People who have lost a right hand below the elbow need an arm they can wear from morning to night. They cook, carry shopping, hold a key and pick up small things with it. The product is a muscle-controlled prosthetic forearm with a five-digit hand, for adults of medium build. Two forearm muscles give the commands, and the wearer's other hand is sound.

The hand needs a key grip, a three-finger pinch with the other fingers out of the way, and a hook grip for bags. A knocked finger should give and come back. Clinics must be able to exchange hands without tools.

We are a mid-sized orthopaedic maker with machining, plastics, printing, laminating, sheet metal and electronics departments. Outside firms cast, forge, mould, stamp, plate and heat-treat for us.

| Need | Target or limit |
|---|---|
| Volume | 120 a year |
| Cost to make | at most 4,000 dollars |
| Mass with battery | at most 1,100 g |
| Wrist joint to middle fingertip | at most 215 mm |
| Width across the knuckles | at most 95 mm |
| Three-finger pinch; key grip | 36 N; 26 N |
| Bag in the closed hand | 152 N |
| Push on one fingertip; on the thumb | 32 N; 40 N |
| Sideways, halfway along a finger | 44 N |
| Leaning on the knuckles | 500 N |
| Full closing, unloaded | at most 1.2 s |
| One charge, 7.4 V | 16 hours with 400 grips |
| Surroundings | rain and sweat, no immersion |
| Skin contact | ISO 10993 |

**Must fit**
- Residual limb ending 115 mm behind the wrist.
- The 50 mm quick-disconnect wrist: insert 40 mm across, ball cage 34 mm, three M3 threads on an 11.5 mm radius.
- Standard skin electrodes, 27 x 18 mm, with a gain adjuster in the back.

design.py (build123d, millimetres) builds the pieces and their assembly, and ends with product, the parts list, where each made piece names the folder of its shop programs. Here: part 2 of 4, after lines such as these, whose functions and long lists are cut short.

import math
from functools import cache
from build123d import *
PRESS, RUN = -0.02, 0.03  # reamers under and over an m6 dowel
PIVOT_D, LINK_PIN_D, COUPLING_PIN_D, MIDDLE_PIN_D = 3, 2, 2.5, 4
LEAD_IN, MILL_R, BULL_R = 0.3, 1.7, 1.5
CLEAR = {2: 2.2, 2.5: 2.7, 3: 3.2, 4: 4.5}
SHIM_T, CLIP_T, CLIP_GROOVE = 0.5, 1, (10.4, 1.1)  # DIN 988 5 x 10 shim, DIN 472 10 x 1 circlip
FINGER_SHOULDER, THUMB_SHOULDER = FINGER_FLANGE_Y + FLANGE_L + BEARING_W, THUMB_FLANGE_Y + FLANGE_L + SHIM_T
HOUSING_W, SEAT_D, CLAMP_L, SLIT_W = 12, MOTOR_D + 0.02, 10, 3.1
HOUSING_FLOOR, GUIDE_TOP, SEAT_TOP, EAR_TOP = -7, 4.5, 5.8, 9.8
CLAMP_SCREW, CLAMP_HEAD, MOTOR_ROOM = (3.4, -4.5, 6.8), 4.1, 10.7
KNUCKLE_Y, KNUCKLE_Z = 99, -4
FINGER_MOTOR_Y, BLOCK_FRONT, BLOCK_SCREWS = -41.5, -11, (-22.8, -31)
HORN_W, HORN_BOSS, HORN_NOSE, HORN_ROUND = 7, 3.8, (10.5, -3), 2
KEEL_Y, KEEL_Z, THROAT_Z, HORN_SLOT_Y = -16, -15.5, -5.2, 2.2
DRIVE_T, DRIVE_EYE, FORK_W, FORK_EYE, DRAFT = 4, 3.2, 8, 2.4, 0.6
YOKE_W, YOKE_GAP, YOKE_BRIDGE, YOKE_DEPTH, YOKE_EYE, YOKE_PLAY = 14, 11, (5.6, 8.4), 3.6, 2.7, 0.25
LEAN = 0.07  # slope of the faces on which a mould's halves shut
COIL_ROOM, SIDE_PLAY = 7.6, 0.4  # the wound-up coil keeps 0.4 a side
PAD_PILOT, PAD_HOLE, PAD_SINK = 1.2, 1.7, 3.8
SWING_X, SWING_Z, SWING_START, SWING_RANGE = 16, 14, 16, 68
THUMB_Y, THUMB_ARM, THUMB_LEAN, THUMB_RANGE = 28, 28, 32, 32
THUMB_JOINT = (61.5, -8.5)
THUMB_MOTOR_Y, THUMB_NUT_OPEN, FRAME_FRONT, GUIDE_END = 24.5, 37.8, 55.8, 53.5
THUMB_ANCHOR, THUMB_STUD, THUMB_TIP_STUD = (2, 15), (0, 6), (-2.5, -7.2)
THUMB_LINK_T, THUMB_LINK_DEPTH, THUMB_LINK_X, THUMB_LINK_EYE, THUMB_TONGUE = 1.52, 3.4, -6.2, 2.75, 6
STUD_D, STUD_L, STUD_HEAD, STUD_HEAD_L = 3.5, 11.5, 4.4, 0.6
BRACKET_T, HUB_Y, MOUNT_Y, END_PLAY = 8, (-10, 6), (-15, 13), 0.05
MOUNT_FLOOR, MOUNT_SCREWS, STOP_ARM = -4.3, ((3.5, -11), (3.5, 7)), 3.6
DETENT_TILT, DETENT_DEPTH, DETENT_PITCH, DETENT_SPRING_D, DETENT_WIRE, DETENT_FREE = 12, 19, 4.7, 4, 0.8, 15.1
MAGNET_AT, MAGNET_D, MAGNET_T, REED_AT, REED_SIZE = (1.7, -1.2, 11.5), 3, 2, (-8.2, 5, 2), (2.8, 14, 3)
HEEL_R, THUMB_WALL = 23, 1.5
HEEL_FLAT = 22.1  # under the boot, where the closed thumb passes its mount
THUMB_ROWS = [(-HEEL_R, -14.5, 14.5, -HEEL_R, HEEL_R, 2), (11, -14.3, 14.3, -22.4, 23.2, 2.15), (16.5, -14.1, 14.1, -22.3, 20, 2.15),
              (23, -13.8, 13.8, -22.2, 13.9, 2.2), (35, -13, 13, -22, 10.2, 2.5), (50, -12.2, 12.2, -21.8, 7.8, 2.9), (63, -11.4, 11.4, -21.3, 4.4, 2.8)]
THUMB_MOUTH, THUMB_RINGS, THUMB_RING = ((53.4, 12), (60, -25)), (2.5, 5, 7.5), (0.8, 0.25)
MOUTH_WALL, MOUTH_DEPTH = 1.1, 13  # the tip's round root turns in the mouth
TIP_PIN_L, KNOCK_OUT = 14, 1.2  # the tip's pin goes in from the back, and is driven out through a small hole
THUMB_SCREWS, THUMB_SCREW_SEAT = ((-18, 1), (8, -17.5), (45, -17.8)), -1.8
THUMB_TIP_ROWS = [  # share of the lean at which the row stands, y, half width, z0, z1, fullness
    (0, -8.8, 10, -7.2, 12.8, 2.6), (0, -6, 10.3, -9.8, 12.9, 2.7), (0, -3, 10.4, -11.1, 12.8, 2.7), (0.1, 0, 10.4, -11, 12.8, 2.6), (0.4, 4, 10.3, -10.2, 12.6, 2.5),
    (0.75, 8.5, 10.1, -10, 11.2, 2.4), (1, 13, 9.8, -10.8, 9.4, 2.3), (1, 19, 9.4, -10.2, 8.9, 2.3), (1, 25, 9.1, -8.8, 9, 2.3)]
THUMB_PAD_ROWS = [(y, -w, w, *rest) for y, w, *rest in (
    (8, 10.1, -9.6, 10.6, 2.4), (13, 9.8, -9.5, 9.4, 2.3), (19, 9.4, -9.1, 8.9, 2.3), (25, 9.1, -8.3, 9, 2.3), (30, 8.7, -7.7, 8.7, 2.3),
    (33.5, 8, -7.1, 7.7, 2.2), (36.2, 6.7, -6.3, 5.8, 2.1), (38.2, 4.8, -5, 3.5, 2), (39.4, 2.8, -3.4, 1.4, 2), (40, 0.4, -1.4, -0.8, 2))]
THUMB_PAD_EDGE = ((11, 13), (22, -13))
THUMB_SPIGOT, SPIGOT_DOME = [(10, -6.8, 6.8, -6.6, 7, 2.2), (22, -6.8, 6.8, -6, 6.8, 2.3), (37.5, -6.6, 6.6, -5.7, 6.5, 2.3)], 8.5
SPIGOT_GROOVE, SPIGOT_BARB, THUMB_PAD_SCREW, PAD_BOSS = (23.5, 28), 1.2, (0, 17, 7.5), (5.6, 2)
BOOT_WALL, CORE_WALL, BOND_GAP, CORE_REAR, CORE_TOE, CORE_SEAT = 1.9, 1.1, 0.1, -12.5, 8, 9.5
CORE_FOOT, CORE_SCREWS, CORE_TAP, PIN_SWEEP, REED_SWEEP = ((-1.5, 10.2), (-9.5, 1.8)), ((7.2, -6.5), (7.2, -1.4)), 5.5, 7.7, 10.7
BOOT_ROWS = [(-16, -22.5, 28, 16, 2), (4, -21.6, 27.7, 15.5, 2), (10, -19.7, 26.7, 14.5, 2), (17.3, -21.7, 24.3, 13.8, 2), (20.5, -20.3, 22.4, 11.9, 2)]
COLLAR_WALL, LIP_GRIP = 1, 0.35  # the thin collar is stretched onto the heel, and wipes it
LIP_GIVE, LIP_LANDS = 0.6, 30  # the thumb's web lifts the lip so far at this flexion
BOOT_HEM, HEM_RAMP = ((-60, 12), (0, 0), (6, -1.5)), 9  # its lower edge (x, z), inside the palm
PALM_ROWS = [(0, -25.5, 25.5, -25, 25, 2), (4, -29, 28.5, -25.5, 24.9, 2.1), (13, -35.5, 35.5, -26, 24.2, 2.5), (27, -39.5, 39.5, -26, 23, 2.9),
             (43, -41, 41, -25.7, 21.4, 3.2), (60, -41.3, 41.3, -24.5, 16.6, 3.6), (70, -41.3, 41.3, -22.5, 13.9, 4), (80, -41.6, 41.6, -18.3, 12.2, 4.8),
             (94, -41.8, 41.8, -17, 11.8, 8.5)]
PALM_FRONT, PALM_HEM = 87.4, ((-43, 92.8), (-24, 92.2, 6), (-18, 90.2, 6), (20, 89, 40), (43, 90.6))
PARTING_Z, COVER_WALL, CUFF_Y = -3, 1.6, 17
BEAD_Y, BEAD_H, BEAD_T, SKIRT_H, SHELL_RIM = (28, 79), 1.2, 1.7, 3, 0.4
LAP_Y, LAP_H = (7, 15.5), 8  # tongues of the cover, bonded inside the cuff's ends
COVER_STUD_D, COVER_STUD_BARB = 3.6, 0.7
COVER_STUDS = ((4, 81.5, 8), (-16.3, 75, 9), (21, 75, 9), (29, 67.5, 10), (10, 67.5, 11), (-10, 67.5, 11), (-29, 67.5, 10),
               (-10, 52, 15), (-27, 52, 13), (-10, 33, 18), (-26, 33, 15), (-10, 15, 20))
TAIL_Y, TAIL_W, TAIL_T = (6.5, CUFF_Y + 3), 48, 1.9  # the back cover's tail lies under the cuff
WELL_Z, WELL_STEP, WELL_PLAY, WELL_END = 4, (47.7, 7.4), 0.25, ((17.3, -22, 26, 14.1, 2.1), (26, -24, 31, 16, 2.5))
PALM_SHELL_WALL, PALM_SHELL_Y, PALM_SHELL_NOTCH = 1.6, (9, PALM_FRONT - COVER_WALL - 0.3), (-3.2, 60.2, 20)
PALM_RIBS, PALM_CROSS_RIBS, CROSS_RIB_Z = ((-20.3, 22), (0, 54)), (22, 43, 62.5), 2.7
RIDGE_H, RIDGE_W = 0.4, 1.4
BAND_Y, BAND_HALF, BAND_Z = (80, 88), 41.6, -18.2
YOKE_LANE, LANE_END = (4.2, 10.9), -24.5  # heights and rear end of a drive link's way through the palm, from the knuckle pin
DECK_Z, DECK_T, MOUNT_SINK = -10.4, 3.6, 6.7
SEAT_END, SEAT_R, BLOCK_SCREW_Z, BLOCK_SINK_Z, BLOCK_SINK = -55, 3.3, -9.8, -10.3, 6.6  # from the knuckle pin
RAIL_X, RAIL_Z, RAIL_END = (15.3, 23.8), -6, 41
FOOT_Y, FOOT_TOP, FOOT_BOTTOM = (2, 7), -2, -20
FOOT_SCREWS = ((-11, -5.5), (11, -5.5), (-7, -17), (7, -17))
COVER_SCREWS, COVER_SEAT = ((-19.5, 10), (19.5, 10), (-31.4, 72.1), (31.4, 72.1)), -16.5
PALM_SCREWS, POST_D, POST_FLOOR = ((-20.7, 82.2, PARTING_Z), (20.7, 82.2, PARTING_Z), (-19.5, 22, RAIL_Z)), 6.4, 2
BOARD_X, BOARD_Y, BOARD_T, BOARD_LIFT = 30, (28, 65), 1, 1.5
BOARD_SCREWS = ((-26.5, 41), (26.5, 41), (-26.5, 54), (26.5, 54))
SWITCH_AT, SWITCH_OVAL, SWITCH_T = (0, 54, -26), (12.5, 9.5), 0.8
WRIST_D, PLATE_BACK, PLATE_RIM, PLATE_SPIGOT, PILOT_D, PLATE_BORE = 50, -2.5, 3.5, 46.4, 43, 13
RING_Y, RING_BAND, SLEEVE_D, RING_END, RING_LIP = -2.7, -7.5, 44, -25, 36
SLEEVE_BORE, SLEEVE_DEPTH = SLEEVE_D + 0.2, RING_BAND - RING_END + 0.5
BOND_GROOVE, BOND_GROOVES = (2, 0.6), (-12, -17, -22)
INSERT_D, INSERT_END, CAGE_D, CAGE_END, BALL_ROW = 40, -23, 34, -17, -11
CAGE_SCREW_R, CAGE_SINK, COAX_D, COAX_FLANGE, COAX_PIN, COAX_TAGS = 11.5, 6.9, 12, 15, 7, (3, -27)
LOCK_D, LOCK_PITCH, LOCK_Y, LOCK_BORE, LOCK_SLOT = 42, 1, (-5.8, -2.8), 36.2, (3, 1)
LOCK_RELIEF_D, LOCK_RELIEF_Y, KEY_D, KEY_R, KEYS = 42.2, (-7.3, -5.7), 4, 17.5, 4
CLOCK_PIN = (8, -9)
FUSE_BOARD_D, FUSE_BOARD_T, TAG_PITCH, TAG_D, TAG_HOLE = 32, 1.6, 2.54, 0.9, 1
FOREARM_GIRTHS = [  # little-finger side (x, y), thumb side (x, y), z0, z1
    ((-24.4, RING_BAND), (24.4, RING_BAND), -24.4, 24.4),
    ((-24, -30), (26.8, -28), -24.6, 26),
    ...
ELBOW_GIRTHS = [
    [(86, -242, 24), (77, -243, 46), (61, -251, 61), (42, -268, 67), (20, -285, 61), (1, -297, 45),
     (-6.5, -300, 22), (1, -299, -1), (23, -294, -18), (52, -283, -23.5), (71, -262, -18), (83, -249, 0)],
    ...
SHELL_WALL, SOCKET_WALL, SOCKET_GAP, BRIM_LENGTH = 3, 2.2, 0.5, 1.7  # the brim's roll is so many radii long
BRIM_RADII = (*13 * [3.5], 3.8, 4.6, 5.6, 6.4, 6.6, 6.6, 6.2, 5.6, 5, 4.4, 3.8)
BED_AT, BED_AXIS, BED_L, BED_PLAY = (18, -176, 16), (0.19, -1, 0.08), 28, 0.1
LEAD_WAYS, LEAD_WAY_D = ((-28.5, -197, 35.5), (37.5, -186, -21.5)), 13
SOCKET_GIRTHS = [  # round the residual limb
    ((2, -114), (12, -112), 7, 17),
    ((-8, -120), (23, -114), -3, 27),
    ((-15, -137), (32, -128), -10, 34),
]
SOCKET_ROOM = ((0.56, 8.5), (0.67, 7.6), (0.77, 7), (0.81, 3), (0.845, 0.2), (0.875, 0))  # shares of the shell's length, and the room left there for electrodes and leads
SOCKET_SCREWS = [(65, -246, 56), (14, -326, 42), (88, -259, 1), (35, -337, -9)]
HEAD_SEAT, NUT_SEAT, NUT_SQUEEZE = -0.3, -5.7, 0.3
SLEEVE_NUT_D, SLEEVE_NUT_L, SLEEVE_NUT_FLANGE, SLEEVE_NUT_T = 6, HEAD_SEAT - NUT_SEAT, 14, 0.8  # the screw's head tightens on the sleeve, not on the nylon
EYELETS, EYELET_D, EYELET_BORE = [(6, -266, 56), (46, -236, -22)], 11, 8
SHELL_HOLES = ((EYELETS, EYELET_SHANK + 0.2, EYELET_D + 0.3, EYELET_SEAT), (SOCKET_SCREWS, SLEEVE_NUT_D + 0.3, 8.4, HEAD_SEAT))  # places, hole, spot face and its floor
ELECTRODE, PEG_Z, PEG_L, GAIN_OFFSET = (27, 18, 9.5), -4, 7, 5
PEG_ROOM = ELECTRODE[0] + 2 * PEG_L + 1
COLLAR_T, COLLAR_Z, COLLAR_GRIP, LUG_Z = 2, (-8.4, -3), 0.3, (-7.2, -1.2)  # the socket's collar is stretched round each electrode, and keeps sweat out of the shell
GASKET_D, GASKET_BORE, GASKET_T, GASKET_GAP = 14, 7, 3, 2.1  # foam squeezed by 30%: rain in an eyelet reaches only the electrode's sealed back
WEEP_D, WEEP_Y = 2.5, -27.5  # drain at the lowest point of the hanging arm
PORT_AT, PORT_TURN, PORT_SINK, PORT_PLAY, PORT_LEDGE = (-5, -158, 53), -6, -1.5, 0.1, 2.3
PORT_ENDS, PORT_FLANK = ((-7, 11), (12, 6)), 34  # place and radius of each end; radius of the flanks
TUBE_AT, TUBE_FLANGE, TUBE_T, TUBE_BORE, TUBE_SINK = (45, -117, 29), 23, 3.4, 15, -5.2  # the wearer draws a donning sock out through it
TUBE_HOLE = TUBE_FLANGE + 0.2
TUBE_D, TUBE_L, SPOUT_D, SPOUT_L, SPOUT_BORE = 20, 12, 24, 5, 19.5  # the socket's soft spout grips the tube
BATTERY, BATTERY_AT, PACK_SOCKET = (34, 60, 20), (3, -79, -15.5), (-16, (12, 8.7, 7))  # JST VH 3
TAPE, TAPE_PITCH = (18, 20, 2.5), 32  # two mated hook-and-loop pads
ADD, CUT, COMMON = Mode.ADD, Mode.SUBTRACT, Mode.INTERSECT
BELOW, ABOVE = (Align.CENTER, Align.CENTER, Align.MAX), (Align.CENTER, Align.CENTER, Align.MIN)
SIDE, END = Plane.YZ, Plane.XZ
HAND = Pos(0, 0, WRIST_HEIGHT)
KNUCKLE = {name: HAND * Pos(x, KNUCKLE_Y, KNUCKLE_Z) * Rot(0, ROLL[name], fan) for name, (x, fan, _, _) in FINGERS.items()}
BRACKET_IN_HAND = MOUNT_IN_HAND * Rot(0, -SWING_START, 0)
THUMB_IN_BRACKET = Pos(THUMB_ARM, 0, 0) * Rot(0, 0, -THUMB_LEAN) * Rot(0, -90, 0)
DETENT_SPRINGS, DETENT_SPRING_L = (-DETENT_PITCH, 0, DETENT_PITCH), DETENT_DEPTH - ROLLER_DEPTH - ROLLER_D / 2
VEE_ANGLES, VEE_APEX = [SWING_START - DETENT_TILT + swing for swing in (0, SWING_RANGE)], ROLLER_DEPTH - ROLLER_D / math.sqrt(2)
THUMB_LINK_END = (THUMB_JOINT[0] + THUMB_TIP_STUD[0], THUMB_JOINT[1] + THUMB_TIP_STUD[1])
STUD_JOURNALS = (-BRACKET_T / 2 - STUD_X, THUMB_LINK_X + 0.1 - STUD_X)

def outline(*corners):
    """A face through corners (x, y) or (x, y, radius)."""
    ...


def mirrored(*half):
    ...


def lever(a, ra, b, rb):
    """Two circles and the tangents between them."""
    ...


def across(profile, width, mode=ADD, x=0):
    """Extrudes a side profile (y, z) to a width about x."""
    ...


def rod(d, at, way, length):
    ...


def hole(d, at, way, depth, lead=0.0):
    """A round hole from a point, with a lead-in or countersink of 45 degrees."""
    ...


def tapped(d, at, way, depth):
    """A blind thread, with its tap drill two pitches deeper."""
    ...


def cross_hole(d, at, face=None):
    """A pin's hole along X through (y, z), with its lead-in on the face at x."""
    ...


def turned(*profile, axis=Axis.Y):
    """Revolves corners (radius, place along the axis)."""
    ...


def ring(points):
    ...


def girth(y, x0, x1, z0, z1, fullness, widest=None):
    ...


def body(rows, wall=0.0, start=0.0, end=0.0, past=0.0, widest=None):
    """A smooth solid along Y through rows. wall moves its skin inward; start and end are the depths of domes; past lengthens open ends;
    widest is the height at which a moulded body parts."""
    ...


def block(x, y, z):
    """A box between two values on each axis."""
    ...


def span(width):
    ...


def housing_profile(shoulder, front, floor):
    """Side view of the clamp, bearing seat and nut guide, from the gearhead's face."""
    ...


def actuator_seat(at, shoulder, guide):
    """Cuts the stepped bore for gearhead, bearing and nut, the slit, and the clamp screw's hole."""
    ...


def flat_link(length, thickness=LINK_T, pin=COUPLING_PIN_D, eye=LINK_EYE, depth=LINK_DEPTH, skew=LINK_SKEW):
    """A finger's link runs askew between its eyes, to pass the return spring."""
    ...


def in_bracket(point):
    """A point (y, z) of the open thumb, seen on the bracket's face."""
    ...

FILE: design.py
def make_thumb_bracket():
    anchor, r = in_bracket(THUMB_ANCHOR), BRACKET_T / 2
    with BuildPart() as bracket:
        with BuildSketch():
            add(outline((-r, HUB_Y[0]), (8, HUB_Y[0], 6), (THUMB_ARM + 0.9, -3.07), (THUMB_ARM + 2.3, 2.22), (anchor[0] + 2, anchor[1] + 3.3, 3),
                        (anchor[0] - 3.3, anchor[1] + 3.3, 3), (anchor[0] - 4.5, HUB_Y[1], 3), (-r, HUB_Y[1])))
            with Locations((THUMB_ARM, 0)):
                Circle(3.2)
        extrude(amount=r, both=True)
        with BuildSketch(END):
            SlotOverall(100, BRACKET_T, align=(Align.MIN, Align.CENTER))
        extrude(Pos(-r, 0, 0) * bracket.pending_faces[0], 20, both=True, mode=COMMON)
        add(block((r, THUMB_ARM), (anchor[1] - DRIVE_EYE - 0.3, 20), span(DRIVE_T + 0.3)), mode=CUT)
        hole(PIVOT_D + RUN, (0, HUB_Y[1], 0), (0, -1, 0), 20, LEAD_IN)
        for d, at in ((PIVOT_D + RUN, (THUMB_ARM, 0)), (PIVOT_D + PRESS, anchor), (PIVOT_D + PRESS, in_bracket(THUMB_STUD))):
            hole(d, (*at, r), (0, 0, -1), BRACKET_T, LEAD_IN)
        for at in CORE_SCREWS:
            tapped(2, (*at, r), (0, 0, -1), CORE_TAP)
        for angle in VEE_ANGLES:  # a vee for the roller at each thumb position
            extrude(Rot(0, angle, 0) * (END * outline((0, -VEE_APEX, BULL_R), (-3, -VEE_APEX - 3), (3, -VEE_APEX - 3))), 12, both=True, mode=CUT)
    return bracket.part


def make_detent_spring():
    with BuildPart() as spring:
        Cylinder(DETENT_SPRING_D / 2, DETENT_SPRING_L, align=ABOVE)
        Hole(DETENT_SPRING_D / 2 - DETENT_WIRE)
    return spring.part


def thumb_housing_profile():
    return Pos(THUMB_MOTOR_Y, THUMB_JOINT[1]) * housing_profile(THUMB_SHOULDER, FRAME_FRONT - THUMB_MOTOR_Y, -5.5)


def make_thumb_frame():
    rear, axis = THUMB_MOTOR_Y - CLAMP_L, THUMB_JOINT[1]
    with BuildPart() as frame:
        with BuildSketch(SIDE):
            add(thumb_housing_profile())
            add(lever((0, 0), 3.6, (rear + 3, axis + EAR_TOP - 3.1), 3.1))
        extrude(amount=HOUSING_W / 2, both=True)
        across(lever((FRAME_FRONT - 2, axis), GUIDE_TOP, THUMB_JOINT, GUIDE_TOP), THUMB_TONGUE)
        with BuildSketch():
            RectangleRounded(BRACKET_T + 2 * END_PLAY, 2 * rear, MILL_R)
        extrude(amount=6, both=True, mode=CUT)
        actuator_seat((0, THUMB_MOTOR_Y, axis), THUMB_SHOULDER, GUIDE_END - THUMB_MOTOR_Y)
        hole(MOTOR_ROOM, (0, rear, axis), (0, -1, 0), 30)
        hole(CLIP_GROOVE[0], (0, THUMB_MOTOR_Y + CLIP_T, axis), (0, -1, 0), CLIP_GROOVE[1])
        cross_hole(PIVOT_D + PRESS, (0, 0), HOUSING_W / 2)
        hole(PIVOT_D + PRESS, (-THUMB_TONGUE / 2, *THUMB_JOINT), (1, 0, 0), THUMB_TONGUE, LEAD_IN)
    return frame.part


def make_thumb_link():
    return flat_link(math.dist(THUMB_STUD, THUMB_LINK_END), THUMB_LINK_T, STUD_D, THUMB_LINK_EYE, THUMB_LINK_DEPTH, 0)


def link_stud(journal):
    """Pressed in up to its shoulder, which leaves the link its side play."""
    with BuildPart() as stud:
        r = PIVOT_D / 2
        turned((0, -STUD_HEAD_L), (STUD_HEAD / 2, -STUD_HEAD_L), (STUD_HEAD / 2, 0), (STUD_D / 2, 0), (STUD_D / 2, journal), (r, journal),
               (r, STUD_L - LEAD_IN), (r - LEAD_IN, STUD_L), (0, STUD_L), axis=Axis.Z)
    return stud.part


def make_bracket_stud():
    return link_stud(STUD_JOURNALS[0])


def make_tip_stud():
    """Its shank is knurled, to hold in nylon."""
    return link_stud(STUD_JOURNALS[1])


@cache
def thumb_body(wall=0.0):
    return body(THUMB_ROWS, wall, start=HEEL_R, past=abs(wall))


@cache
def thumb_shells():
    """Both halves of the thumb's first segment, before they are parted."""
    with BuildPart() as fittings:
        for y in (30, 45):  # ribs that grip the frame above and below, with a lane for the drive link
            add(block(span(40), (y - 1.5, y + 1.5), span(60)))
        add(block(span(FORK_W + 0.8), (0, 60), (THUMB_JOINT[1], 30)), mode=CUT)
        for at in THUMB_SCREWS:
            add(rod(7, (-20, *at), (1, 0, 0), 40))
        for side in (-1, 1):
            add(rod(5.6, (side * (HOUSING_W / 2 + 0.1), 0, 0), (side, 0, 0), 20))
    with BuildPart() as room:
        add(thumb_body(THUMB_WALL))
        split(bisect_by=Plane.XY.offset(HEEL_FLAT - THUMB_WALL), keep=Keep.BOTTOM)
        add(fittings.part, mode=CUT)
    with BuildPart() as rings:  # fine grooves behind the mouth
        for back in THUMB_RINGS:
            across(outline(*((y - back, z) for y, z in THUMB_MOUTH), *((y - back - THUMB_RING[0], z) for y, z in THUMB_MOUTH[::-1])), 40)
        add(thumb_body(THUMB_RING[1]), mode=CUT)
    with BuildPart() as shells:
        add(thumb_body())
        split(bisect_by=Plane.XY.offset(HEEL_FLAT), keep=Keep.BOTTOM)
        add(rings.part, mode=CUT)
        add(room.part, mode=CUT)
        across(outline(*THUMB_MOUTH, (70, -25), (70, 12)), 40, CUT)
        add(thumb_body(MOUTH_WALL) & block(span(40), (THUMB_JOINT[0] - MOUTH_DEPTH, 70), span(60)), mode=CUT)
        for play in span(0.2):
            across(Pos(0, play) * thumb_housing_profile(), HOUSING_W + 0.2, CUT)
        across(lever((20, -1.2), 2.6, THUMB_LINK_END, THUMB_LINK_EYE + 0.4), THUMB_LINK_T + 0.6, CUT, THUMB_LINK_X - THUMB_LINK_T / 2)
        hole(STUD_HEAD + 0.8, (THUMB_LINK_X, *THUMB_LINK_END), (-1, 0, 0), THUMB_LINK_T + STUD_HEAD_L + 0.3)
        # Opening in the heel for the bracket and the motor's lead, under the boot
        across(outline(*(tuple(Vector(r, 0).rotate(Axis.Z, a))[:2] for r, a in ((12, 68), (32, 68), (32, 110), (32, 152), (12, 152)))), BRACKET_T + 5, CUT, 2)
        hole(PIVOT_D + 0.2, (-10.5, 0, 0), (1, 0, 0), 21)
        for at in THUMB_SCREWS:
            hole(4.6, (THUMB_SCREW_SEAT, *at), (-1, 0, 0), 20)
            hole(2.4, (0, *at), (-1, 0, 0), 5)
            hole(1.7, (0, *at), (1, 0, 0), 5.7)
    return shells.part


def thumb_shell(keep):
    with BuildPart() as shell:
        add(thumb_shells())
        split(bisect_by=SIDE, keep=keep)
    return shell.part


def make_thumb_shell_front():
    return thumb_shell(Keep.TOP)


def make_thumb_shell_back():
    return thumb_shell(Keep.BOTTOM)


def thumb_pad_room():
    return outline((THUMB_PAD_EDGE[0][0], 20), *THUMB_PAD_EDGE, (THUMB_PAD_EDGE[1][0], -20), (50, -20), (50, 20))


@cache
def thumb_spigot(play=0.0):
    """The pad's bead lies behind the square shoulder of its groove, and the pad's screw boss in its recess."""
    (start, end), (boss, thickness), (_, y, z) = SPIGOT_GROOVE, PAD_BOSS, THUMB_PAD_SCREW
    with BuildPart() as groove:
        add(block(span(30), (start + play, end - play), span(30)))
        add(body(THUMB_SPIGOT, SPIGOT_BARB - play, end=SPIGOT_DOME), mode=CUT)
    with BuildPart() as spigot:
        add(body(THUMB_SPIGOT, -play, end=SPIGOT_DOME))
        add(groove.part, mode=CUT)
        hole(boss - 2 * play, (0, y, z - thickness), (0, 0, 1), 10)
    return spigot.part


def make_thumb_tip():
    with BuildPart() as straight:
        add(Solid.make_loft([Rot((share - 1) * THUMB_LEAN, 0, 0) * girth(y, -w, w, *rest) for share, y, w, *rest in THUMB_TIP_ROWS]))
        across(thumb_pad_room(), 30, CUT)
        add(thumb_spigot())
        hole(PAD_PILOT, THUMB_PAD_SCREW, (0, 0, -1), 7.5)
    reach = THUMB_JOINT[0] - FRAME_FRONT - 0.3
    corner = (-reach, -reach * math.tan(math.radians(-THUMB_RANGE / 2)))
    with BuildPart() as tip:
        add(straight.part, rotation=(THUMB_LEAN, 0, 0))
        across(outline((-reach, -15), corner, (-2.4, 6.9), (-7.3, 9.5), (-7.3, 15), (-15, 15), (-15, -15)), HOUSING_W + SIDE_PLAY, CUT)
        across(outline((-8, -6.6), (-3.8, -4.8), (5, -4.8, 4), (5, 3, 3), (-3, 8), (-8, 8)), THUMB_TONGUE + SIDE_PLAY, CUT)
        across(outline((-12, -12), (0.6, -12), (0.6, -4.4, 2), (-12, 6)), 6, CUT, THUMB_LINK_X + 0.1 - 3)
        hole(PIVOT_D + RUN, (TIP_PIN_L / 2 + 0.5, 0, 0), (-1, 0, 0), 20)
        cross_hole(KNOCK_OUT, (0, 0))
        hole(PIVOT_D + PRESS, (THUMB_LINK_X - THUMB_LINK_T, *THUMB_TIP_STUD), (1, 0, 0), STUD_L + 0.6)
    return tip.part


def thumb_pad_blank():
    """The smooth cap before its hollow."""
    with BuildPart() as pad:
        add(Solid.make_loft([girth(*row) for row in THUMB_PAD_ROWS]))
        across(thumb_pad_room(), 30, COMMON)
    return pad.part


def thumb_pad_hole():
    """Clearance and counterbore for the pad's screw."""
    return rod(PAD_HOLE, THUMB_PAD_SCREW, (0, 0, -1), PAD_BOSS[1]) + rod(PAD_SINK, THUMB_PAD_SCREW, (0, 0, 1), 15)


def make_thumb_pad():
    with BuildPart() as pad:
        add(thumb_pad_blank())
        add(thumb_spigot(0.05), mode=CUT)
        add(thumb_pad_hole(), mode=CUT)
    return pad.part


@cache
def boot_body(wall=0.0, collar=BOOT_ROWS[3:], flare=0.0):
    """flare widens the collar."""
    rows = [(x, -y1 - f, f - y0, -h - f, h + f, fullness) for (x, y0, y1, h, fullness), f in zip((*BOOT_ROWS[:3], *collar), (0, 0, flare, flare, flare))]
    return Rot(0, 0, -90) * body(rows, wall, start=-BOOT_ROWS[0][0], past=abs(wall) / 4)


def heel_room(gap, flexion=THUMB_RANGE):
    """What the thumb takes up, seen from the bracket."""
    return THUMB_IN_BRACKET * Rot(flexion, 0, 0) * thumb_body(-gap)


def under_well(wall=0.0, ramp=3):
    """All below the floor of the palm's well, which rises over the motor clamps."""
    y, top = WELL_STEP[0] + wall / 2, WELL_STEP[1] - min(wall, 0.7 * wall)
    floor = outline((-20, -40), (-20, WELL_Z - wall), (y - ramp, WELL_Z - wall), (y, top), (80, top), (80, -40))
    return Solid.extrude(SIDE.offset(-60) * floor, (140, 0, 0))


def under_hem(*corners):
    """All below the boot's hem, seen from the bracket; corners carry the hem on."""
    return Solid.extrude(END.offset(-60) * outline(*BOOT_HEM, *corners, (-60, -60)), (0, -120, 0))


def opposed(shape):
    """A shape in the hand, seen from the bracket of the opposed thumb."""
    return (BRACKET_IN_HAND * Rot(0, -SWING_RANGE, 0)).inverse() * shape


def boot_lump(wall=0.0):
    """The boot's outside or inside as a solid, flat underneath where it lies on the well's floor."""
    with BuildPart() as lump:
        add(boot_body(wall, flare=max(wall - COLLAR_WALL, 0)))
        add(BRACKET_IN_HAND.inverse() * under_well(-WELL_PLAY - wall), mode=CUT)
        add(under_hem((7.5, -8), (12, -60)), mode=CUT)
        add(opposed(Pos(0, 0, -0.4) * under_well(ramp=HEM_RAMP)), mode=CUT)
    return lump.part


def make_thumb_boot():
    """A gaiter that rises out of the palm and hugs the thumb's heel. It is bonded to its core; its lip gives way as the thumb closes."""
    with BuildPart() as boot:
        add(boot_lump())
        add(boot_lump(BOOT_WALL), mode=CUT)
        add(heel_room(-LIP_GRIP, 0), mode=CUT)
        add(heel_room(-LIP_GIVE, LIP_LANDS), mode=CUT)
    return boot.part


def make_boot_core():
    """The hard ball of the thumb, under the boot. Its foot is screwed to the bracket, and arches over the stop pin and the reed switch."""
    face, skin_depth = BRACKET_T / 2, BOOT_WALL + BOND_GAP
    with BuildPart() as foot:
        add(block(*CORE_FOOT, (face, 20)))
        for radius, reach, rear in ((PIN_SWEEP, STOP_ARM + LINK_PIN_D / 2 + 0.5, CORE_REAR), (REED_SWEEP, STOP_ARM, REED_AT[1] - REED_SIZE[1] / 2 - 0.5)):
            add(rod(2 * radius, (0, rear, 0), (0, 1, 0), 30) & block((-15, reach), span(60), span(30)), mode=CUT)
    with BuildPart() as room:
        add(boot_body(skin_depth + CORE_WALL))
        add(foot.part, mode=CUT)
    with BuildPart() as core:
        add(boot_body(skin_depth))
        add(room.part, mode=CUT)
        split(bisect_by=END.offset(-CORE_REAR), keep=Keep.BOTTOM)
        split(bisect_by=SIDE.offset(CORE_FOOT[0][1]), keep=Keep.BOTTOM)
        add(heel_room(0.4) - block(*CORE_FOOT, (face, CORE_TOE)), mode=CUT)  # the foot's toe lies in the heel's opening
        add(under_hem((60, -15), (60, -60)), mode=CUT)
        add(opposed(under_well(-WELL_PLAY, HEM_RAMP)), mode=CUT)
        for x, y in CORE_SCREWS:
            hole(CLEAR[2] + 0.2, (x, y, face), (0, 0, 1), 20)
            hole(4.3, (x, y, CORE_SEAT), (0, 0, 1), 20)
        hole(MAGNET_D + 0.3, MAGNET_AT, (0, 0, 1), 5)
    return core.part


def make_reed_switch():
    with BuildPart() as reed:
        Box(*REED_SIZE)
        fillet(reed.edges().filter_by(Axis.Y).group_by(Axis.X)[0], 1)
    return reed.part


# ======================================================================== Palm
def in_hand(place):
    return HAND.inverse() * place


def block_seat():
    """Plan of a knuckle block's seat in the chassis."""
    return mirrored((HOUSING_W / 2 + 0.1, SEAT_END, SEAT_R), (HOUSING_W / 2 + 0.1, 0))


def keel_slot():
    return mirrored((HORN_W / 2 + 0.1, KEEL_Y - 1.2, MILL_R), (HORN_W / 2 + 0.1, 0))


def block_screws(z):
    """The screws of the knuckle blocks, with Z toward their tips."""
    return [Plane(in_hand(place) * Pos(0, y, z)) for place in KNUCKLE.values() for y in BLOCK_SCREWS]


def mount_screws():
    return [(SWING_X + x, THUMB_Y + y) for x, y in MOUNT_SCREWS]


def chassis_blank():
    """The chassis before the fingers' leaning seats are cut."""
    under = DECK_Z - DECK_T
    with BuildPart() as chassis:
        with BuildSketch(Plane.XY.offset(under)):
            add(mirrored((RAIL_X[1], FOOT_Y[1]), (RAIL_X[1], 25, 6), (34, 37, 6), (35.5, BAND_Y[0])))
        extrude(amount=DECK_T)
        with BuildSketch(Plane.XY.offset(DECK_Z)):
            with GridLocations(sum(RAIL_X), 0, 2, 1), Locations((0, (FOOT_Y[1] + RAIL_END) / 2)):
                Rectangle(RAIL_X[1] - RAIL_X[0], RAIL_END - FOOT_Y[1])
        extrude(amount=RAIL_Z - DECK_Z)
        # Knuckle band, which shows on the back of the hand
        with BuildSketch(END.offset(-BAND_Y[1])):
            add(mirrored((BAND_HALF, PARTING_Z), (BAND_HALF, BAND_Z + 2.2, 8), (18, BAND_Z, 60)))
        extrude(amount=BAND_Y[1] - BAND_Y[0])
        # Foot, centred in the wrist plate's pilot
        with BuildSketch(END.offset(-FOOT_Y[1])):
            Circle(PILOT_D / 2 - 0.05)
            add(mirrored((30, FOOT_BOTTOM), (30, FOOT_TOP)), mode=COMMON)
            Circle(PLATE_BORE / 2, mode=CUT)
        extrude(amount=FOOT_Y[1] - FOOT_Y[0])
        with Locations(*[(x, y, under) for x, y in BOARD_SCREWS]):
            Cylinder(2.5, BOARD_LIFT, align=BELOW)
        # Ways for the leads
        with BuildSketch(Plane.XY.offset(under)):
            with Locations((0, 18.5)):
                RectangleRounded(27, 15, 3)
            with Locations((20.7, 71)):
                RectangleRounded(8, 10.5, 2)
        extrude(amount=DECK_T, mode=CUT)
        for foot in PALM_SCREWS:
            tapped(2, foot, (0, 0, -1), 5)
        for x, y in mount_screws():
            hole(CLEAR[3], (x, y, under), (0, 0, 1), 10, (MOUNT_SINK - CLEAR[3]) / 2)
        for x, y in (*BOARD_SCREWS, *COVER_SCREWS):
            hole(2, (x, y, under - BOARD_LIFT), (0, 0, 1), 10)
        for x, z in FOOT_SCREWS:
            hole(CLEAR[3], (x, FOOT_Y[0], z), (0, 1, 0), FOOT_Y[1] - FOOT_Y[0])
        hole(LINK_PIN_D + RUN, (CLOCK_PIN[0], FOOT_Y[0], CLOCK_PIN[1]), (0, 1, 0), FOOT_Y[1] - FOOT_Y[0], LEAD_IN)
    return chassis.part


def make_chassis():
    with BuildPart() as chassis:
        add(chassis_blank())
        for place in map(in_hand, KNUCKLE.values()):
            extrude(place * Pos(0, 0, HOUSING_FLOOR) * block_seat(), 12, mode=CUT)
            extrude(place * keel_slot(), -20, mode=CUT)
        for mouth in block_screws(BLOCK_SINK_Z):
            hole(CLEAR[2.5], mouth.origin, mouth.z_dir, 5, (BLOCK_SINK - CLEAR[2.5]) / 2)
    return chassis.part


@cache
def palm_body(wall=0.0):
    return body(PALM_ROWS, wall, past=0.2 if wall else 0)


def thumb_well(wall):
    """The hollow in the palm whose rim closes round the boot and runs out under the thumb's heel."""
    with BuildPart() as well:
        add(BRACKET_IN_HAND * boot_body(-WELL_PLAY - wall, WELL_END))
        add(under_well(wall), mode=CUT)
    return well.part


def ridge(*points):
    """A grip ridge in plan, along a curve."""
    line = Edge.make_spline([Vector(p) for p in points])
    left, right = ([line @ (k / 8) + (line % (k / 8)).rotate(Axis.Z, turn) * RIDGE_W / 2 for k in range(9)] for turn in (90, -90))
    rim = [Edge.make_spline(right), Edge.make_line(right[-1], left[-1]), Edge.make_spline(left[::-1]), Edge.make_line(left[0], right[0])]
    return Solid.extrude(Pos(0, 0, 2) * Face(Wire(rim)), (0, 0, 30))


@cache
def palm_skin():
    """The palm cover as a solid lump: ridged skin, with the well for the thumb."""
    with BuildPart() as ridges:
        for y in (72, 75.5, 79, 82.5, 86):
            add(ridge((-37, y + 0.6), (0, y - 0.6), (37, y + 0.6)))
        add(ridge((-5, 17), (-6.5, 36), (-2, 52), (9, 60.5), (31, 62)))
        add(ridge((-16, 19), (-16.5, 39), (-11, 54), (4, 64), (33, 65.5)))
        add(ridge((-27, 22), (-27, 42), (-20, 57), (-2, 67), (35, 69)))
        for y in (3, 6.5):
            add(ridge((-22 - y / 2, y + 1), (-8, y), (8 - y / 2, y)))
        add(palm_body(-RIDGE_H), mode=COMMON)
    with BuildPart() as skin:
        add(palm_body())
        split(bisect_by=Plane.XY.offset(PARTING_Z))
        extrude(Rot(math.degrees(LEAN), 0, 0) * outline((43, -5), (-43, -5), *PALM_HEM), 40, both=True, mode=COMMON)
        add(ridges.part)
        add(thumb_well(0), mode=CUT)
    return skin.part

@cache
def palm_room():
    """The inside of the palm cover, with its openings."""
    with BuildPart() as beads:
        for y in (BEAD_Y, LAP_Y):
            add(block(span(100), y, (PARTING_Z, PARTING_Z + BEAD_H)))
        add(palm_body(COVER_WALL + BEAD_T), mode=CUT)
    with BuildPart() as room:
        add(palm_body(COVER_WALL))
        split(bisect_by=Plane.XY.offset(PARTING_Z - 1))
        add(beads.part, mode=CUT)
        add(block(span(100), (PALM_FRONT - COVER_WALL, PALM_FRONT), (PARTING_Z, 30)), mode=CUT)
        add(thumb_well(COVER_WALL), mode=CUT)
        for place in map(in_hand, KNUCKLE.values()):
            add(place * block(span(HOUSING_W + 0.4), (-15, -9), (PARTING_Z - KNUCKLE_Z - 1, GUIDE_TOP + 0.2)))
            add(place * block(span(YOKE_W + 0.6), (-15, -9), YOKE_LANE))
        add(block((SWING_X - 6, SWING_X + 9.5), (THUMB_Y + MOUNT_Y[0] - 2, THUMB_Y + MOUNT_Y[1] + 4), (0, WELL_Z + 5)))
    return room.part


@cache
def cover_stud_places():
    """On the palm shell's inner face, with Z toward the cover."""
    inside = palm_body(COVER_WALL + 0.1 + PALM_SHELL_WALL).faces().sort_by(SortBy.AREA)[-1]
    return [on_skin(inside, at) for at in COVER_STUDS]


@cache
def cover_fixings():
    """What stands off the palm cover's inside: two skirts, two tongues, and the barbed studs that button it to the palm shell."""
    neck, barb = COVER_STUD_D / 2, COVER_STUD_D / 2 + COVER_STUD_BARB
    with BuildPart() as stud:
        turned((0, PALM_SHELL_WALL + 1), (neck, PALM_SHELL_WALL + 1), (neck, -0.1), (barb, -0.1), (barb, -0.6), (neck - 0.3, -1.7), (0, -1.7), axis=Axis.Z)
    with BuildPart() as skirts:
        for y, drop in ((BEAD_Y, SKIRT_H), (LAP_Y, LAP_H)):
            add(block(span(100), y, (PARTING_Z - drop, PARTING_Z + BEAD_H / 2)))
        add(palm_body(COVER_WALL + 0.05), mode=COMMON)
        add(palm_body(COVER_WALL + BEAD_T - 0.2), mode=CUT)
    return [*skirts.solids(), *(place * stud.solid() for place in cover_stud_places())]


def make_palm_cover():
    with BuildPart() as cover:
        add(palm_skin())
        add(palm_room(), mode=CUT)
        add(cover_fixings())
    return cover.part


def make_palm_shell():
    """The hard palm under the rubber: it leads a grip past the drives, through ribs and posts into the chassis."""
    (rear, front), (x0, y0, r) = PALM_SHELL_Y, PALM_SHELL_NOTCH
    skin_depth, rim, rib = COVER_WALL + 0.1, PARTING_Z + BEAD_H + 0.05, PALM_SHELL_WALL / 2
    with BuildPart() as supports:
        for x, start in PALM_RIBS:
            add(block((x - rib, x + rib), (start, front + 1), (DECK_Z, 30)))
        for y in PALM_CROSS_RIBS:
            add(block(span(100), (y - rib, y + rib), (CROSS_RIB_Z, 30)))
        for foot in PALM_SCREWS:
            add(rod(POST_D, foot, (0, 0, 1), 40))
        add(block(span(100), (0, RAIL_END + 0.5), (-20, RAIL_Z)), mode=CUT)
        add(block(span(100), (BAND_Y[0] - 0.3, 100), (-20, PARTING_Z)), mode=CUT)
    with BuildPart() as room:
        add(palm_body(skin_depth + PALM_SHELL_WALL))
        across(outline((-1, -30), (100, -30), (100, rim), (BEAD_Y[0], rim), (BEAD_Y[0] - 2, SHELL_RIM), (-1, SHELL_RIM)), 100)
        add(supports.part, mode=CUT)
    with BuildPart() as shell:
        add(palm_body(skin_depth))
        extrude(outline((-45, rear), (x0, rear), (x0, y0, r), (45, y0), (45, front), (-45, front)), 30, both=True, mode=COMMON)
        add(room.part, mode=CUT)
        lane = YOKE_W / 2 + 0.4
        for place in map(in_hand, KNUCKLE.values()):  # lanes for the drive links
            add(place * block(span(2 * lane), (LANE_END, 0), YOKE_LANE), mode=CUT)
        for name, side in (("index", 1), ("little", -1)):
            corner = outline((side * 2, LANE_END, 2), (side * 15, LANE_END), (side * 15, 0), (side * 2, 0))
            extrude(in_hand(KNUCKLE[name]) * Pos(0, 0, YOKE_LANE[0]) * corner, 20, mode=CUT)
        for x, y, z in PALM_SCREWS:
            hole(CLEAR[2] + 0.2, (x, y, z), (0, 0, 1), POST_FLOOR)
            hole(4.3, (x, y, z + POST_FLOOR), (0, 0, 1), 40)
        add([place * rod(COVER_STUD_D + 0.1, (0, 0, -1), (0, 0, 1), 4) for place in cover_stud_places()], mode=CUT)
    return shell.part


def on_skin(face, near, toward=(0, 1, 0)):
    """The place on a skin nearest to a point: Z out of it, X toward a direction."""
    point = face.closest_points(Vertex(*near))[0]
    normal = face.normal_at(point)
    return Plane(point, x_dir=Vector(toward) - normal * normal.dot(Vector(toward)), z_dir=normal).location


@cache
def switch_place():
    return on_skin(palm_body().faces().sort_by(SortBy.AREA)[-1], SWITCH_AT) * Pos(0, 0, -SWITCH_T - 0.2)


def make_back_cover():
    under = DECK_Z - DECK_T
    tail = block(span(TAIL_W), TAIL_Y, (-30, under))
    with BuildPart() as under_cuff:
        add(block(span(100), (-1, CUFF_Y), (-31, 0)))
        add(palm_body(COVER_WALL + 0.05) & tail, mode=CUT)
    with BuildPart() as room:
        add(palm_body(COVER_WALL))
        add(tail, mode=CUT)
        add(palm_body(COVER_WALL + TAIL_T))
        for x, y in COVER_SCREWS:
            hole(6.4, (x, y, under), (0, 0, -1), 15)
        extrude(switch_place() * switch_oval(1), -1.2, mode=CUT)
    with BuildPart() as cover:
        add(palm_body())
        add(block(span(100), (-1, BAND_Y[0] - 0.3), (-30, PARTING_Z)), mode=COMMON)
        add(under_cuff.part, mode=CUT)
        add(room.part, mode=CUT)
        for x, y in COVER_SCREWS:
            hole(CLEAR[2] + 0.2, (x, y, under), (0, 0, -1), 15)
            hole(4.3, (x, y, COVER_SEAT), (0, 0, -1), 15)
        extrude(switch_place() * switch_oval(0.3), 3, mode=CUT)
        add(switch_place() * block(span(5), (-7, -1), (-3, 1)), mode=CUT)
        add(block(span(WEEP_D), (BAND_Y[0] - 0.3 - WEEP_D, BAND_Y[0]), (-30, under)), mode=CUT)  # drain at the knuckle band, for the hanging hand
    return cover.part


def make_wrist_cuff():
    """A key reaches the back cover's rear screws through its two holes."""
    with BuildPart() as cuff:
        add(palm_body())
        add(block(span(100), (-1, CUFF_Y - 0.3), (-30, PARTING_Z)), mode=COMMON)
        add(palm_body(COVER_WALL), mode=CUT)
        for x, y in COVER_SCREWS[:2]:
            hole(4, (x, y, COVER_SEAT), (0, 0, -1), 15)
    return cuff.part


def switch_oval(more):
    return Face(Wire([Edge.make_ellipse(SWITCH_OVAL[0] + more, SWITCH_OVAL[1] + more)]))


def make_membrane_switch():
    with BuildPart() as switch:
        extrude(switch_oval(0), SWITCH_T - 0.3)
        turned((0, 0), (5, 0), (5, SWITCH_T - 0.3), (4, SWITCH_T), (0, SWITCH_T), axis=Axis.Z)
        with BuildSketch(Plane.XY.offset(SWITCH_T - 0.3)):  # embossed rim and spokes
            with PolarLocations(SWITCH_OVAL[0], 8):
                Rectangle(2 * (SWITCH_OVAL[0] - 5.6), 0.8)
            add(switch_oval(-1), mode=COMMON)
            add(switch_oval(-0.5) - switch_oval(-1.5))
        extrude(amount=0.2)
        add(block(span(4), (-3.5, -1.5), (-2.4, 0)))
    return switch.part


def make_control_board():
    with BuildPart() as board:
        with BuildSketch():
            with Locations((0, sum(BOARD_Y) / 2)):
                RectangleRounded(2 * BOARD_X, BOARD_Y[1] - BOARD_Y[0], 1)
            with Locations(*BOARD_SCREWS):
                Circle(CLEAR[2] / 2, mode=CUT)
        extrude(amount=BOARD_T)
    return board.part


# ======================================================================== Wrist
def round_wrist(count, start=0):
    """Turns about the wrist axis, evenly spaced."""
    return [Rot(0, start + 360 / count * k, 0) for k in range(count)]


def wrist_keys(d):
    return [turn * rod(d, (0, INSERT_END, KEY_R), (0, -1, 0), INSERT_END - RING_END) for turn in round_wrist(KEYS, 45)]


def cage_screws():
    return [tuple(Vector(CAGE_SCREW_R, 0).rotate(Axis.Z, 30 + 120 * k))[:2] for k in range(3)]


def make_wrist_plate():
    r, spigot, pilot = WRIST_D / 2, PLATE_SPIGOT / 2, PILOT_D / 2
    with BuildPart() as plate:
        turned((PLATE_BORE / 2, PLATE_BACK), (r - LEAD_IN, PLATE_BACK), (r, PLATE_BACK + LEAD_IN), (r, -LEAD_IN), (r - LEAD_IN, 0), (spigot, 0),
               (spigot, PLATE_RIM - LEAD_IN), (spigot - LEAD_IN, PLATE_RIM), (pilot + LEAD_IN, PLATE_RIM), (pilot, PLATE_RIM - LEAD_IN), (pilot, FOOT_Y[0]), (PLATE_BORE / 2, FOOT_Y[0]))
        for x, z in FOOT_SCREWS:
            hole(3, (x, FOOT_Y[0], z), (0, -1, 0), 10)
        for x, z in cage_screws():
            hole(CLEAR[3], (x, FOOT_Y[0], z), (0, -1, 0), 10, (CAGE_SINK - CLEAR[3]) / 2)
        hole(LINK_PIN_D + PRESS, (CLOCK_PIN[0], FOOT_Y[0], CLOCK_PIN[1]), (0, -1, 0), 10, LEAD_IN)
    return plate.part


def make_lamination_ring():
    r, sleeve, bore, lock, relief = WRIST_D / 2, SLEEVE_D / 2, INSERT_D / 2, LOCK_D / 2, LOCK_RELIEF_D / 2
    seat, thread_end = LOCK_RELIEF_Y
    with BuildPart() as collar:
        turned((lock, RING_Y), (r - LEAD_IN, RING_Y), (r, RING_Y - LEAD_IN), (r, RING_BAND + LEAD_IN), (r - LEAD_IN, RING_BAND), (sleeve, RING_BAND),
               (sleeve, RING_END + 0.5), (sleeve - 0.5, RING_END), (RING_LIP / 2, RING_END), (RING_LIP / 2, INSERT_END), (bore, INSERT_END),
               (bore, seat - LEAD_IN), (bore + LEAD_IN, seat), (relief, seat), (relief, thread_end), (lock, thread_end))
        with BuildSketch():
            with Locations(*[(sleeve, y) for y in BOND_GROOVES]):
                Rectangle(2 * BOND_GROOVE[1], BOND_GROOVE[0])
        revolve(axis=Axis.Y, mode=CUT)
        add(wrist_keys(KEY_D), mode=CUT)
    return collar.part


def make_lock_ring():
    """A ring key turns it by the two slots in its face. Its bore passes the coupling's balls."""
    (rear, front), (width, depth) = LOCK_Y, LOCK_SLOT
    with BuildPart() as lock:
        turned((LOCK_BORE / 2, rear), (LOCK_D / 2, rear), (LOCK_D / 2, front), (LOCK_BORE / 2 + LEAD_IN, front), (LOCK_BORE / 2, front - LEAD_IN))
        add(block(span(WRIST_D), (front - depth, front), span(width)), mode=CUT)
    return lock.part


def make_coupling_insert():
    """Forearm half of the bought wrist, with the groove for the locking balls."""
    r, bore = INSERT_D / 2 - 0.02, CAGE_D / 2 + 0.04
    with BuildPart() as insert:
        turned((bore, LOCK_Y[0]), (r, LOCK_Y[0]), (r, INSERT_END + 0.5), (r - 0.5, INSERT_END), (COAX_D / 2 + 0.5, INSERT_END), (COAX_D / 2 + 0.5, CAGE_END - 0.04), (bore, CAGE_END - 0.04))
        with BuildSketch():
            with Locations((CAGE_D / 2 - 0.5, BALL_ROW)):
                Circle(1.55)
        revolve(axis=Axis.Y, mode=CUT)
        add(wrist_keys(KEY_D - 0.1))
    return insert.part


def make_coupling_cage():
    """Hand half of the bought wrist. A full turn lets its ring of locking balls fall back, and the hand pulls off."""
    with BuildPart() as cage:
        turned((COAX_D / 2, PLATE_BACK), (CAGE_D / 2, PLATE_BACK), (CAGE_D / 2, CAGE_END + 1), (CAGE_D / 2 - 1, CAGE_END), (COAX_D / 2, CAGE_END))
        hole(COAX_FLANGE + 0.2, (0, PLATE_BACK, 0), (0, -1, 0), 1)
        with Locations(*[turn * Pos(0, BALL_ROW, CAGE_D / 2 - 0.5) for turn in round_wrist(18)]):
            Sphere(1.5)
        for x, z in cage_screws():
            hole(3, (x, PLATE_BACK, z), (0, -1, 0), 8)
    return cage.part


def make_coaxial_plug():
    """The fuse board lies on its rim and is soldered to its four tags."""
    with BuildPart() as plug:
        seat, back, floor = COAX_D / 2 + 0.5, COAX_TAGS[1], INSERT_END - 1.5
        turned((0, back), (3.5, back), (3.5, floor), (12.5, floor), (12.5, back), (14, back), (14, INSERT_END), (seat, INSERT_END), (seat, CAGE_END - 0.5),
               (COAX_PIN / 2, CAGE_END - 0.5), (COAX_PIN / 2, -2), (COAX_PIN / 2 - 1, -1), (0, -1))
        with BuildSketch(END.offset(-back)):
            with GridLocations(TAG_PITCH, TAG_PITCH, 2, 2):
                Circle(TAG_D / 2)
        extrude(amount=FUSE_BOARD_T + 1)
    return plug.part


def make_fuse_board():
    with BuildPart() as board:
        with BuildSketch():
            Circle(FUSE_BOARD_D / 2)
            with GridLocations(TAG_PITCH, TAG_PITCH, 2, 2):
                Circle(TAG_HOLE / 2, mode=CUT)
        extrude(amount=FUSE_BOARD_T)
    return board.part


def make_coaxial_socket():
    with BuildPart() as socket:
        r, flange = COAX_D / 2 + 0.02, COAX_FLANGE / 2
        turned((0, COAX_TAGS[0]), (r, COAX_TAGS[0]), (r, PLATE_BACK), (flange, PLATE_BACK), (flange, PLATE_BACK - 1), (r, PLATE_BACK - 1),
               (r, CAGE_END), (COAX_PIN / 2 + 0.04, CAGE_END), (COAX_PIN / 2 + 0.04, -0.5), (0, -0.5))
    return socket.part


# ======================================================================== Forearm
def oval(left, right, z0, z1):
    middle, half = (Vector(left) + Vector(right)) / 2 + Vector(0, 0, (z0 + z1) / 2), (Vector(right) - Vector(left)) / 2
    return [middle + half * math.cos(k * math.pi / 6) + Vector(0, 0, (z1 - z0) / 2) * math.sin(k * math.pi / 6) for k in range(12)]


def skin(rings, ruled=False):
    return Shell.make_loft([ring(points) for points in rings], ruled).faces()


def lines_through(girths):
    """Twenty-four lines along the limb, through its girths."""
    curves = [(ring([Vector(p) for p in points]).edge().geom_adaptor(), len(points)) for points in girths]
    return [Edge.make_spline([Vector(curve.Value(k * count / 24)) for curve, count in curves]) for k in range(24)]


@cache
def limb_lines():
    return lines_through([*(oval(*g) for g in FOREARM_GIRTHS), *ELBOW_GIRTHS])


def sunk(lines, shares, depths):
    """A ring through a share of each line's length, at a depth under the skin."""
    points = [line @ s for line, s in zip(lines, shares)]
    return [p - (points[(k + 1) % 24] - points[k - 1]).cross(lines[k] % shares[k]).normalized() * depths[k] for k, p in enumerate(points)]


def limb_ring(share, depth):
    """A ring at a share of the way from the wrist to the shell's trim line, where the brim's roll begins."""
    return sunk(limb_lines(), [share * (1 - BRIM_LENGTH * r / line.length) for line, r in zip(limb_lines(), BRIM_RADII)], 24 * [depth])


def closing_up(count):
    """Shares from 0 to 1, closer together toward the elbow."""
    return [k / count * (1.5 - k / count / 2) for k in range(count + 1)]


@cache
def shell_rings(depth):
    rings = [limb_ring(share, depth) for share in closing_up(28)]
    return [[Vector(p.X, RING_BAND, p.Z) for p in rings[0]], *rings[1:]]


@cache
def shell_skin():
    face = skin(shell_rings(0))[0]
    return face if face.normal_at(Vector(PORT_AT)).Z > 0 else -face


@cache
def on_shell(near, turn=11):
    """A fitting's place on the shell: Z out of it, X toward the hand."""
    return on_skin(shell_skin(), near, tuple(Vector(0, 1, 0).rotate(Axis.Z, turn)))


def port_place():
    return on_shell(PORT_AT, PORT_TURN) * Pos(0, 0, PORT_SINK)


def tube_place():
    return on_shell(TUBE_AT) * Pos(0, 0, TUBE_SINK)


@cache
def socket_skin():
    face = skin(socket_rings(0))[0]
    return face if face.normal_at(Vector(PORT_AT)).Z > 0 else -face


@cache
def electrode_places():
    """Each electrode's gain adjuster lies under an eyelet."""
    return [on_shell(at, 17) * Pos(GAIN_OFFSET, 0, -SHELL_WALL - GASKET_GAP) for at in EYELETS]


def teardrop(more):
    """Two round ends, and two bowed flanks that are tangent to both."""
    (a, ra), (b, rb) = PORT_ENDS
    x = ((PORT_FLANK - ra) ** 2 - (PORT_FLANK - rb) ** 2 + (b - a) ** 2) / (2 * (b - a))
    centre = Vector(a + x, -math.sqrt((PORT_FLANK - ra) ** 2 - x * x))
    left = [centre + (Vector(through, 0) - centre).normalized() * (PORT_FLANK + more) for through in (b, (a + b) / 2, a)]
    right = [Vector(p.X, -p.Y) for p in left[::-1]]
    arcs = (right, (right[2], Vector(b + rb + more, 0), left[0]), left, (left[2], Vector(a - ra - more, 0), right[0]))
    return Face(Wire([Edge.make_three_point_arc(*points) for points in arcs]))


def plug_in(place, d, z0, z1, mode):
    add(place * rod(d, (0, 0, z0), (0, 0, 1), z1 - z0), mode=mode)


def up_to(face, solid, root):
    """A solid from its root, cut off flush with a skin."""
    return min(solid.split(face, Keep.ALL), key=lambda piece: piece.distance_to(root))


def boss_to(face, place, d, root, beyond):
    """A round boss from a height on a fitting's axis to a skin."""
    return up_to(face, place * rod(d, (0, 0, root), (0, 0, beyond - root), abs(beyond - root)), (place * Pos(0, 0, root)).position)


def sewn(faces):
    solid = Solid(Shell(faces))
    return solid.fix()


def tape_places():
    return [Vector(BATTERY_AT) + Vector(0, y, -TAPE[2]) for y in span(TAPE_PITCH)]


def make_forearm_shell():
    """One seamless skin in a stock size, trimmed at the elbow; the socket inside it is the wearer's own."""
    outer, inner = shell_rings(0), shell_rings(SHELL_WALL)
    with BuildPart() as shell:
        add(sewn([shell_skin(), *skin(inner), *skin([outer[0], inner[0]], True), *skin([outer[-1], inner[-1]], True)]))
        hole(SLEEVE_BORE, (0, RING_BAND, 0), (0, -1, 0), SLEEVE_DEPTH)
        # Epoxy fills these grooves and those of the ring, and keys the two together
        for y in BOND_GROOVES[:2]:
            hole(SLEEVE_D + 2 * BOND_GROOVE[1], (0, y - BOND_GROOVE[0] / 2, 0), (0, 1, 0), BOND_GROOVE[0])
        hole(WEEP_D, (0, WEEP_Y, 0), (0, 0, -1), 30)
        extrude(port_place() * teardrop(PORT_PLAY), 5, mode=CUT)
        extrude(port_place() * teardrop(-PORT_LEDGE), -6, mode=CUT)
        plug_in(tube_place(), TUBE_HOLE, -4, 8, CUT)
        for spots, d, face, floor in SHELL_HOLES:
            for place in map(on_shell, spots):
                plug_in(place, face, floor, 2, CUT)
                plug_in(place, d, -SHELL_WALL - 2, 1, CUT)
    return shell.part


def make_battery_tray():
    """It is bonded to the shell's floor, and gives the battery's tapes a flat face."""
    top = Vector(BATTERY_AT) - Vector(0, 0, TAPE[2])
    with BuildPart() as blank:
        with BuildSketch(Plane(top)):
            RectangleRounded(TAPE[0] + 1, TAPE_PITCH + TAPE[1] + 2, 2)
        extrude(amount=-12)
    with BuildPart() as tray:
        add(up_to(skin(shell_rings(SHELL_WALL + BOND_GAP))[0], blank.solid(), top))
    return tray.part


def bed_plane():
    """The front face of the socket's bed, with Z toward the elbow."""
    return Plane(BED_AT, x_dir=Vector(BED_AXIS).cross(Vector(0, 0, -1)), z_dir=BED_AXIS)


def bed_body(lines, depth, ends=(0, BED_L)):
    """What a skin encloses between the faces of the socket's bed."""
    planes = [bed_plane().offset(ends[0] + (ends[1] - ends[0]) * k / 3) for k in range(4)]
    rings = [sunk(lines, [line.param_at_point(line.intersect(plane)[0].center()) for line in lines], 24 * [depth]) for plane in planes]
    return Solid.make_loft([ring([point.project_to_plane(plane) for point in points]) for plane, points in zip(planes, rings)])


def socket_bed_blank():
    """With two grooves for the electrodes' leads."""
    with BuildPart() as bed:
        add(bed_body(limb_lines(), SHELL_WALL + BED_PLAY))
        with Locations(*[Plane(at, z_dir=BED_AXIS) for at in LEAD_WAYS]):
            Cone(LEAD_WAY_D / 2 + 1, LEAD_WAY_D / 2 - 1, 2 * BED_L, mode=CUT)
    return bed.part


def make_socket_bed():
    """Firm foam between shell and socket, which backs the socket round the limb's middle."""
    with BuildPart() as bed:
        add(socket_bed_blank())
        add(bed_body(socket_lines(), -BED_PLAY, (-1, BED_L + 1)), mode=CUT)
    return bed.part


def near_brim(share, wall):
    return limb_ring(share, SHELL_WALL + SOCKET_GAP + wall)


@cache
def socket_lines():
    """The socket follows the shell near the brim, and leaves room for electrodes and leads further in."""
    return lines_through([*(oval(*g) for g in SOCKET_GIRTHS), *(near_brim(*room) for room in SOCKET_ROOM), *(near_brim(0.9 + 0.02 * k, 0) for k in range(6))])


@cache
def socket_rings(wall):
    lines = socket_lines()
    end = [line @ 0 for line in lines]
    floor = (end[0] - end[12]).cross(Vector(0, 0, 1)).normalized() * wall
    return [[p + floor for p in end], *(sunk(lines, 24 * [share], 24 * [wall]) for share in closing_up(28)[1:-1]), near_brim(1, wall)]


def brim_rings(wall):
    """The brim rolls out over the shell's edge, broadly on the far wing."""
    lines, depth, rings = limb_lines(), SHELL_WALL + SOCKET_GAP + wall, []
    radii = [r + wall - SOCKET_WALL for r in BRIM_RADII]
    for t in map(math.radians, range(0, 161, 10)):
        shares = [1 - BRIM_LENGTH * (full - r * math.sin(t)) / line.length for line, full, r in zip(lines, BRIM_RADII, radii)]
        rings.append(sunk(lines, shares, [depth - r * (1 - math.cos(t)) for r in radii]))
    return rings


def electrode_dummy():
    """The room that the socket leaves an electrode and its pegs."""
    length, width, height = ELECTRODE
    with BuildPart() as dummy:
        with BuildSketch():
            RectangleRounded(length - 2 * COLLAR_GRIP, width - 2 * COLLAR_GRIP, 4 - COLLAR_GRIP)
        extrude(amount=-height - 3)
        add(rod(3.04, (-PEG_ROOM / 2, 0, PEG_Z), (1, 0, 0), PEG_ROOM))
    return dummy.part


@cache
def socket_blank():
    """The socket with its pads, collars and spout, before their holes."""
    outside, inside = socket_rings(0), socket_rings(SOCKET_WALL)
    under, over = brim_rings(0), brim_rings(SOCKET_WALL)
    length, width, _ = ELECTRODE
    with BuildPart() as collar:  # each electrode is buttoned into a tight collar, with its rubber pegs in two blind lugs
        for (low, high), size in ((COLLAR_Z, (length + 2 * COLLAR_T, width + 2 * COLLAR_T, 6)), (LUG_Z, (PEG_ROOM + 3, 9, 2))):
            with BuildSketch(Plane.XY.offset(low)):
                RectangleRounded(*size)
            extrude(amount=high - low)
    with BuildPart() as socket:
        add(sewn([socket_skin(), *skin(under), *skin([under[-1], over[-1]], True), *skin(over), *skin(inside), Face(ring(outside[0])), Face(ring(inside[0]))]))
        for place in map(on_shell, SOCKET_SCREWS):
            add(place * Pos(0, 0, NUT_SEAT - SLEEVE_NUT_T - 0.6) * Solid.make_cone(SLEEVE_NUT_FLANGE / 2 + 1, SLEEVE_NUT_FLANGE / 2 + 2.4, 1.9))
        for place in electrode_places():
            add(place * collar.part)
        add(boss_to(skin(socket_rings(SOCKET_WALL / 2))[0], tube_place(), SPOUT_D, SPOUT_L - TUBE_L, -TUBE_L - 18))
    return socket.part


def socket_dummies():
    """The rooms for the four sleeve nuts and the two electrodes."""
    with BuildPart() as nut:
        plug_in(Pos(), SLEEVE_NUT_FLANGE + 0.4, NUT_SEAT - 4, NUT_SEAT - NUT_SQUEEZE, ADD)
        plug_in(Pos(), SLEEVE_NUT_D, NUT_SEAT - 1, 0, ADD)
    return [*(on_shell(at) * nut.part for at in SOCKET_SCREWS), *(place * electrode_dummy() for place in electrode_places())]


def spout_bore(end=0):
    with BuildPart() as bore:
        plug_in(tube_place(), SPOUT_BORE, -TUBE_L - 0.5, end, ADD)
        plug_in(tube_place(), TUBE_BORE, -TUBE_L - 16, end, ADD)
    return bore.part


def make_inner_socket():
    """It is folded to go into the shell, and stretches to meet its screws."""
    with BuildPart() as socket:
        add(socket_blank())
        for room in (*socket_dummies(), spout_bore()):
            add(room, mode=CUT)
    return socket.part
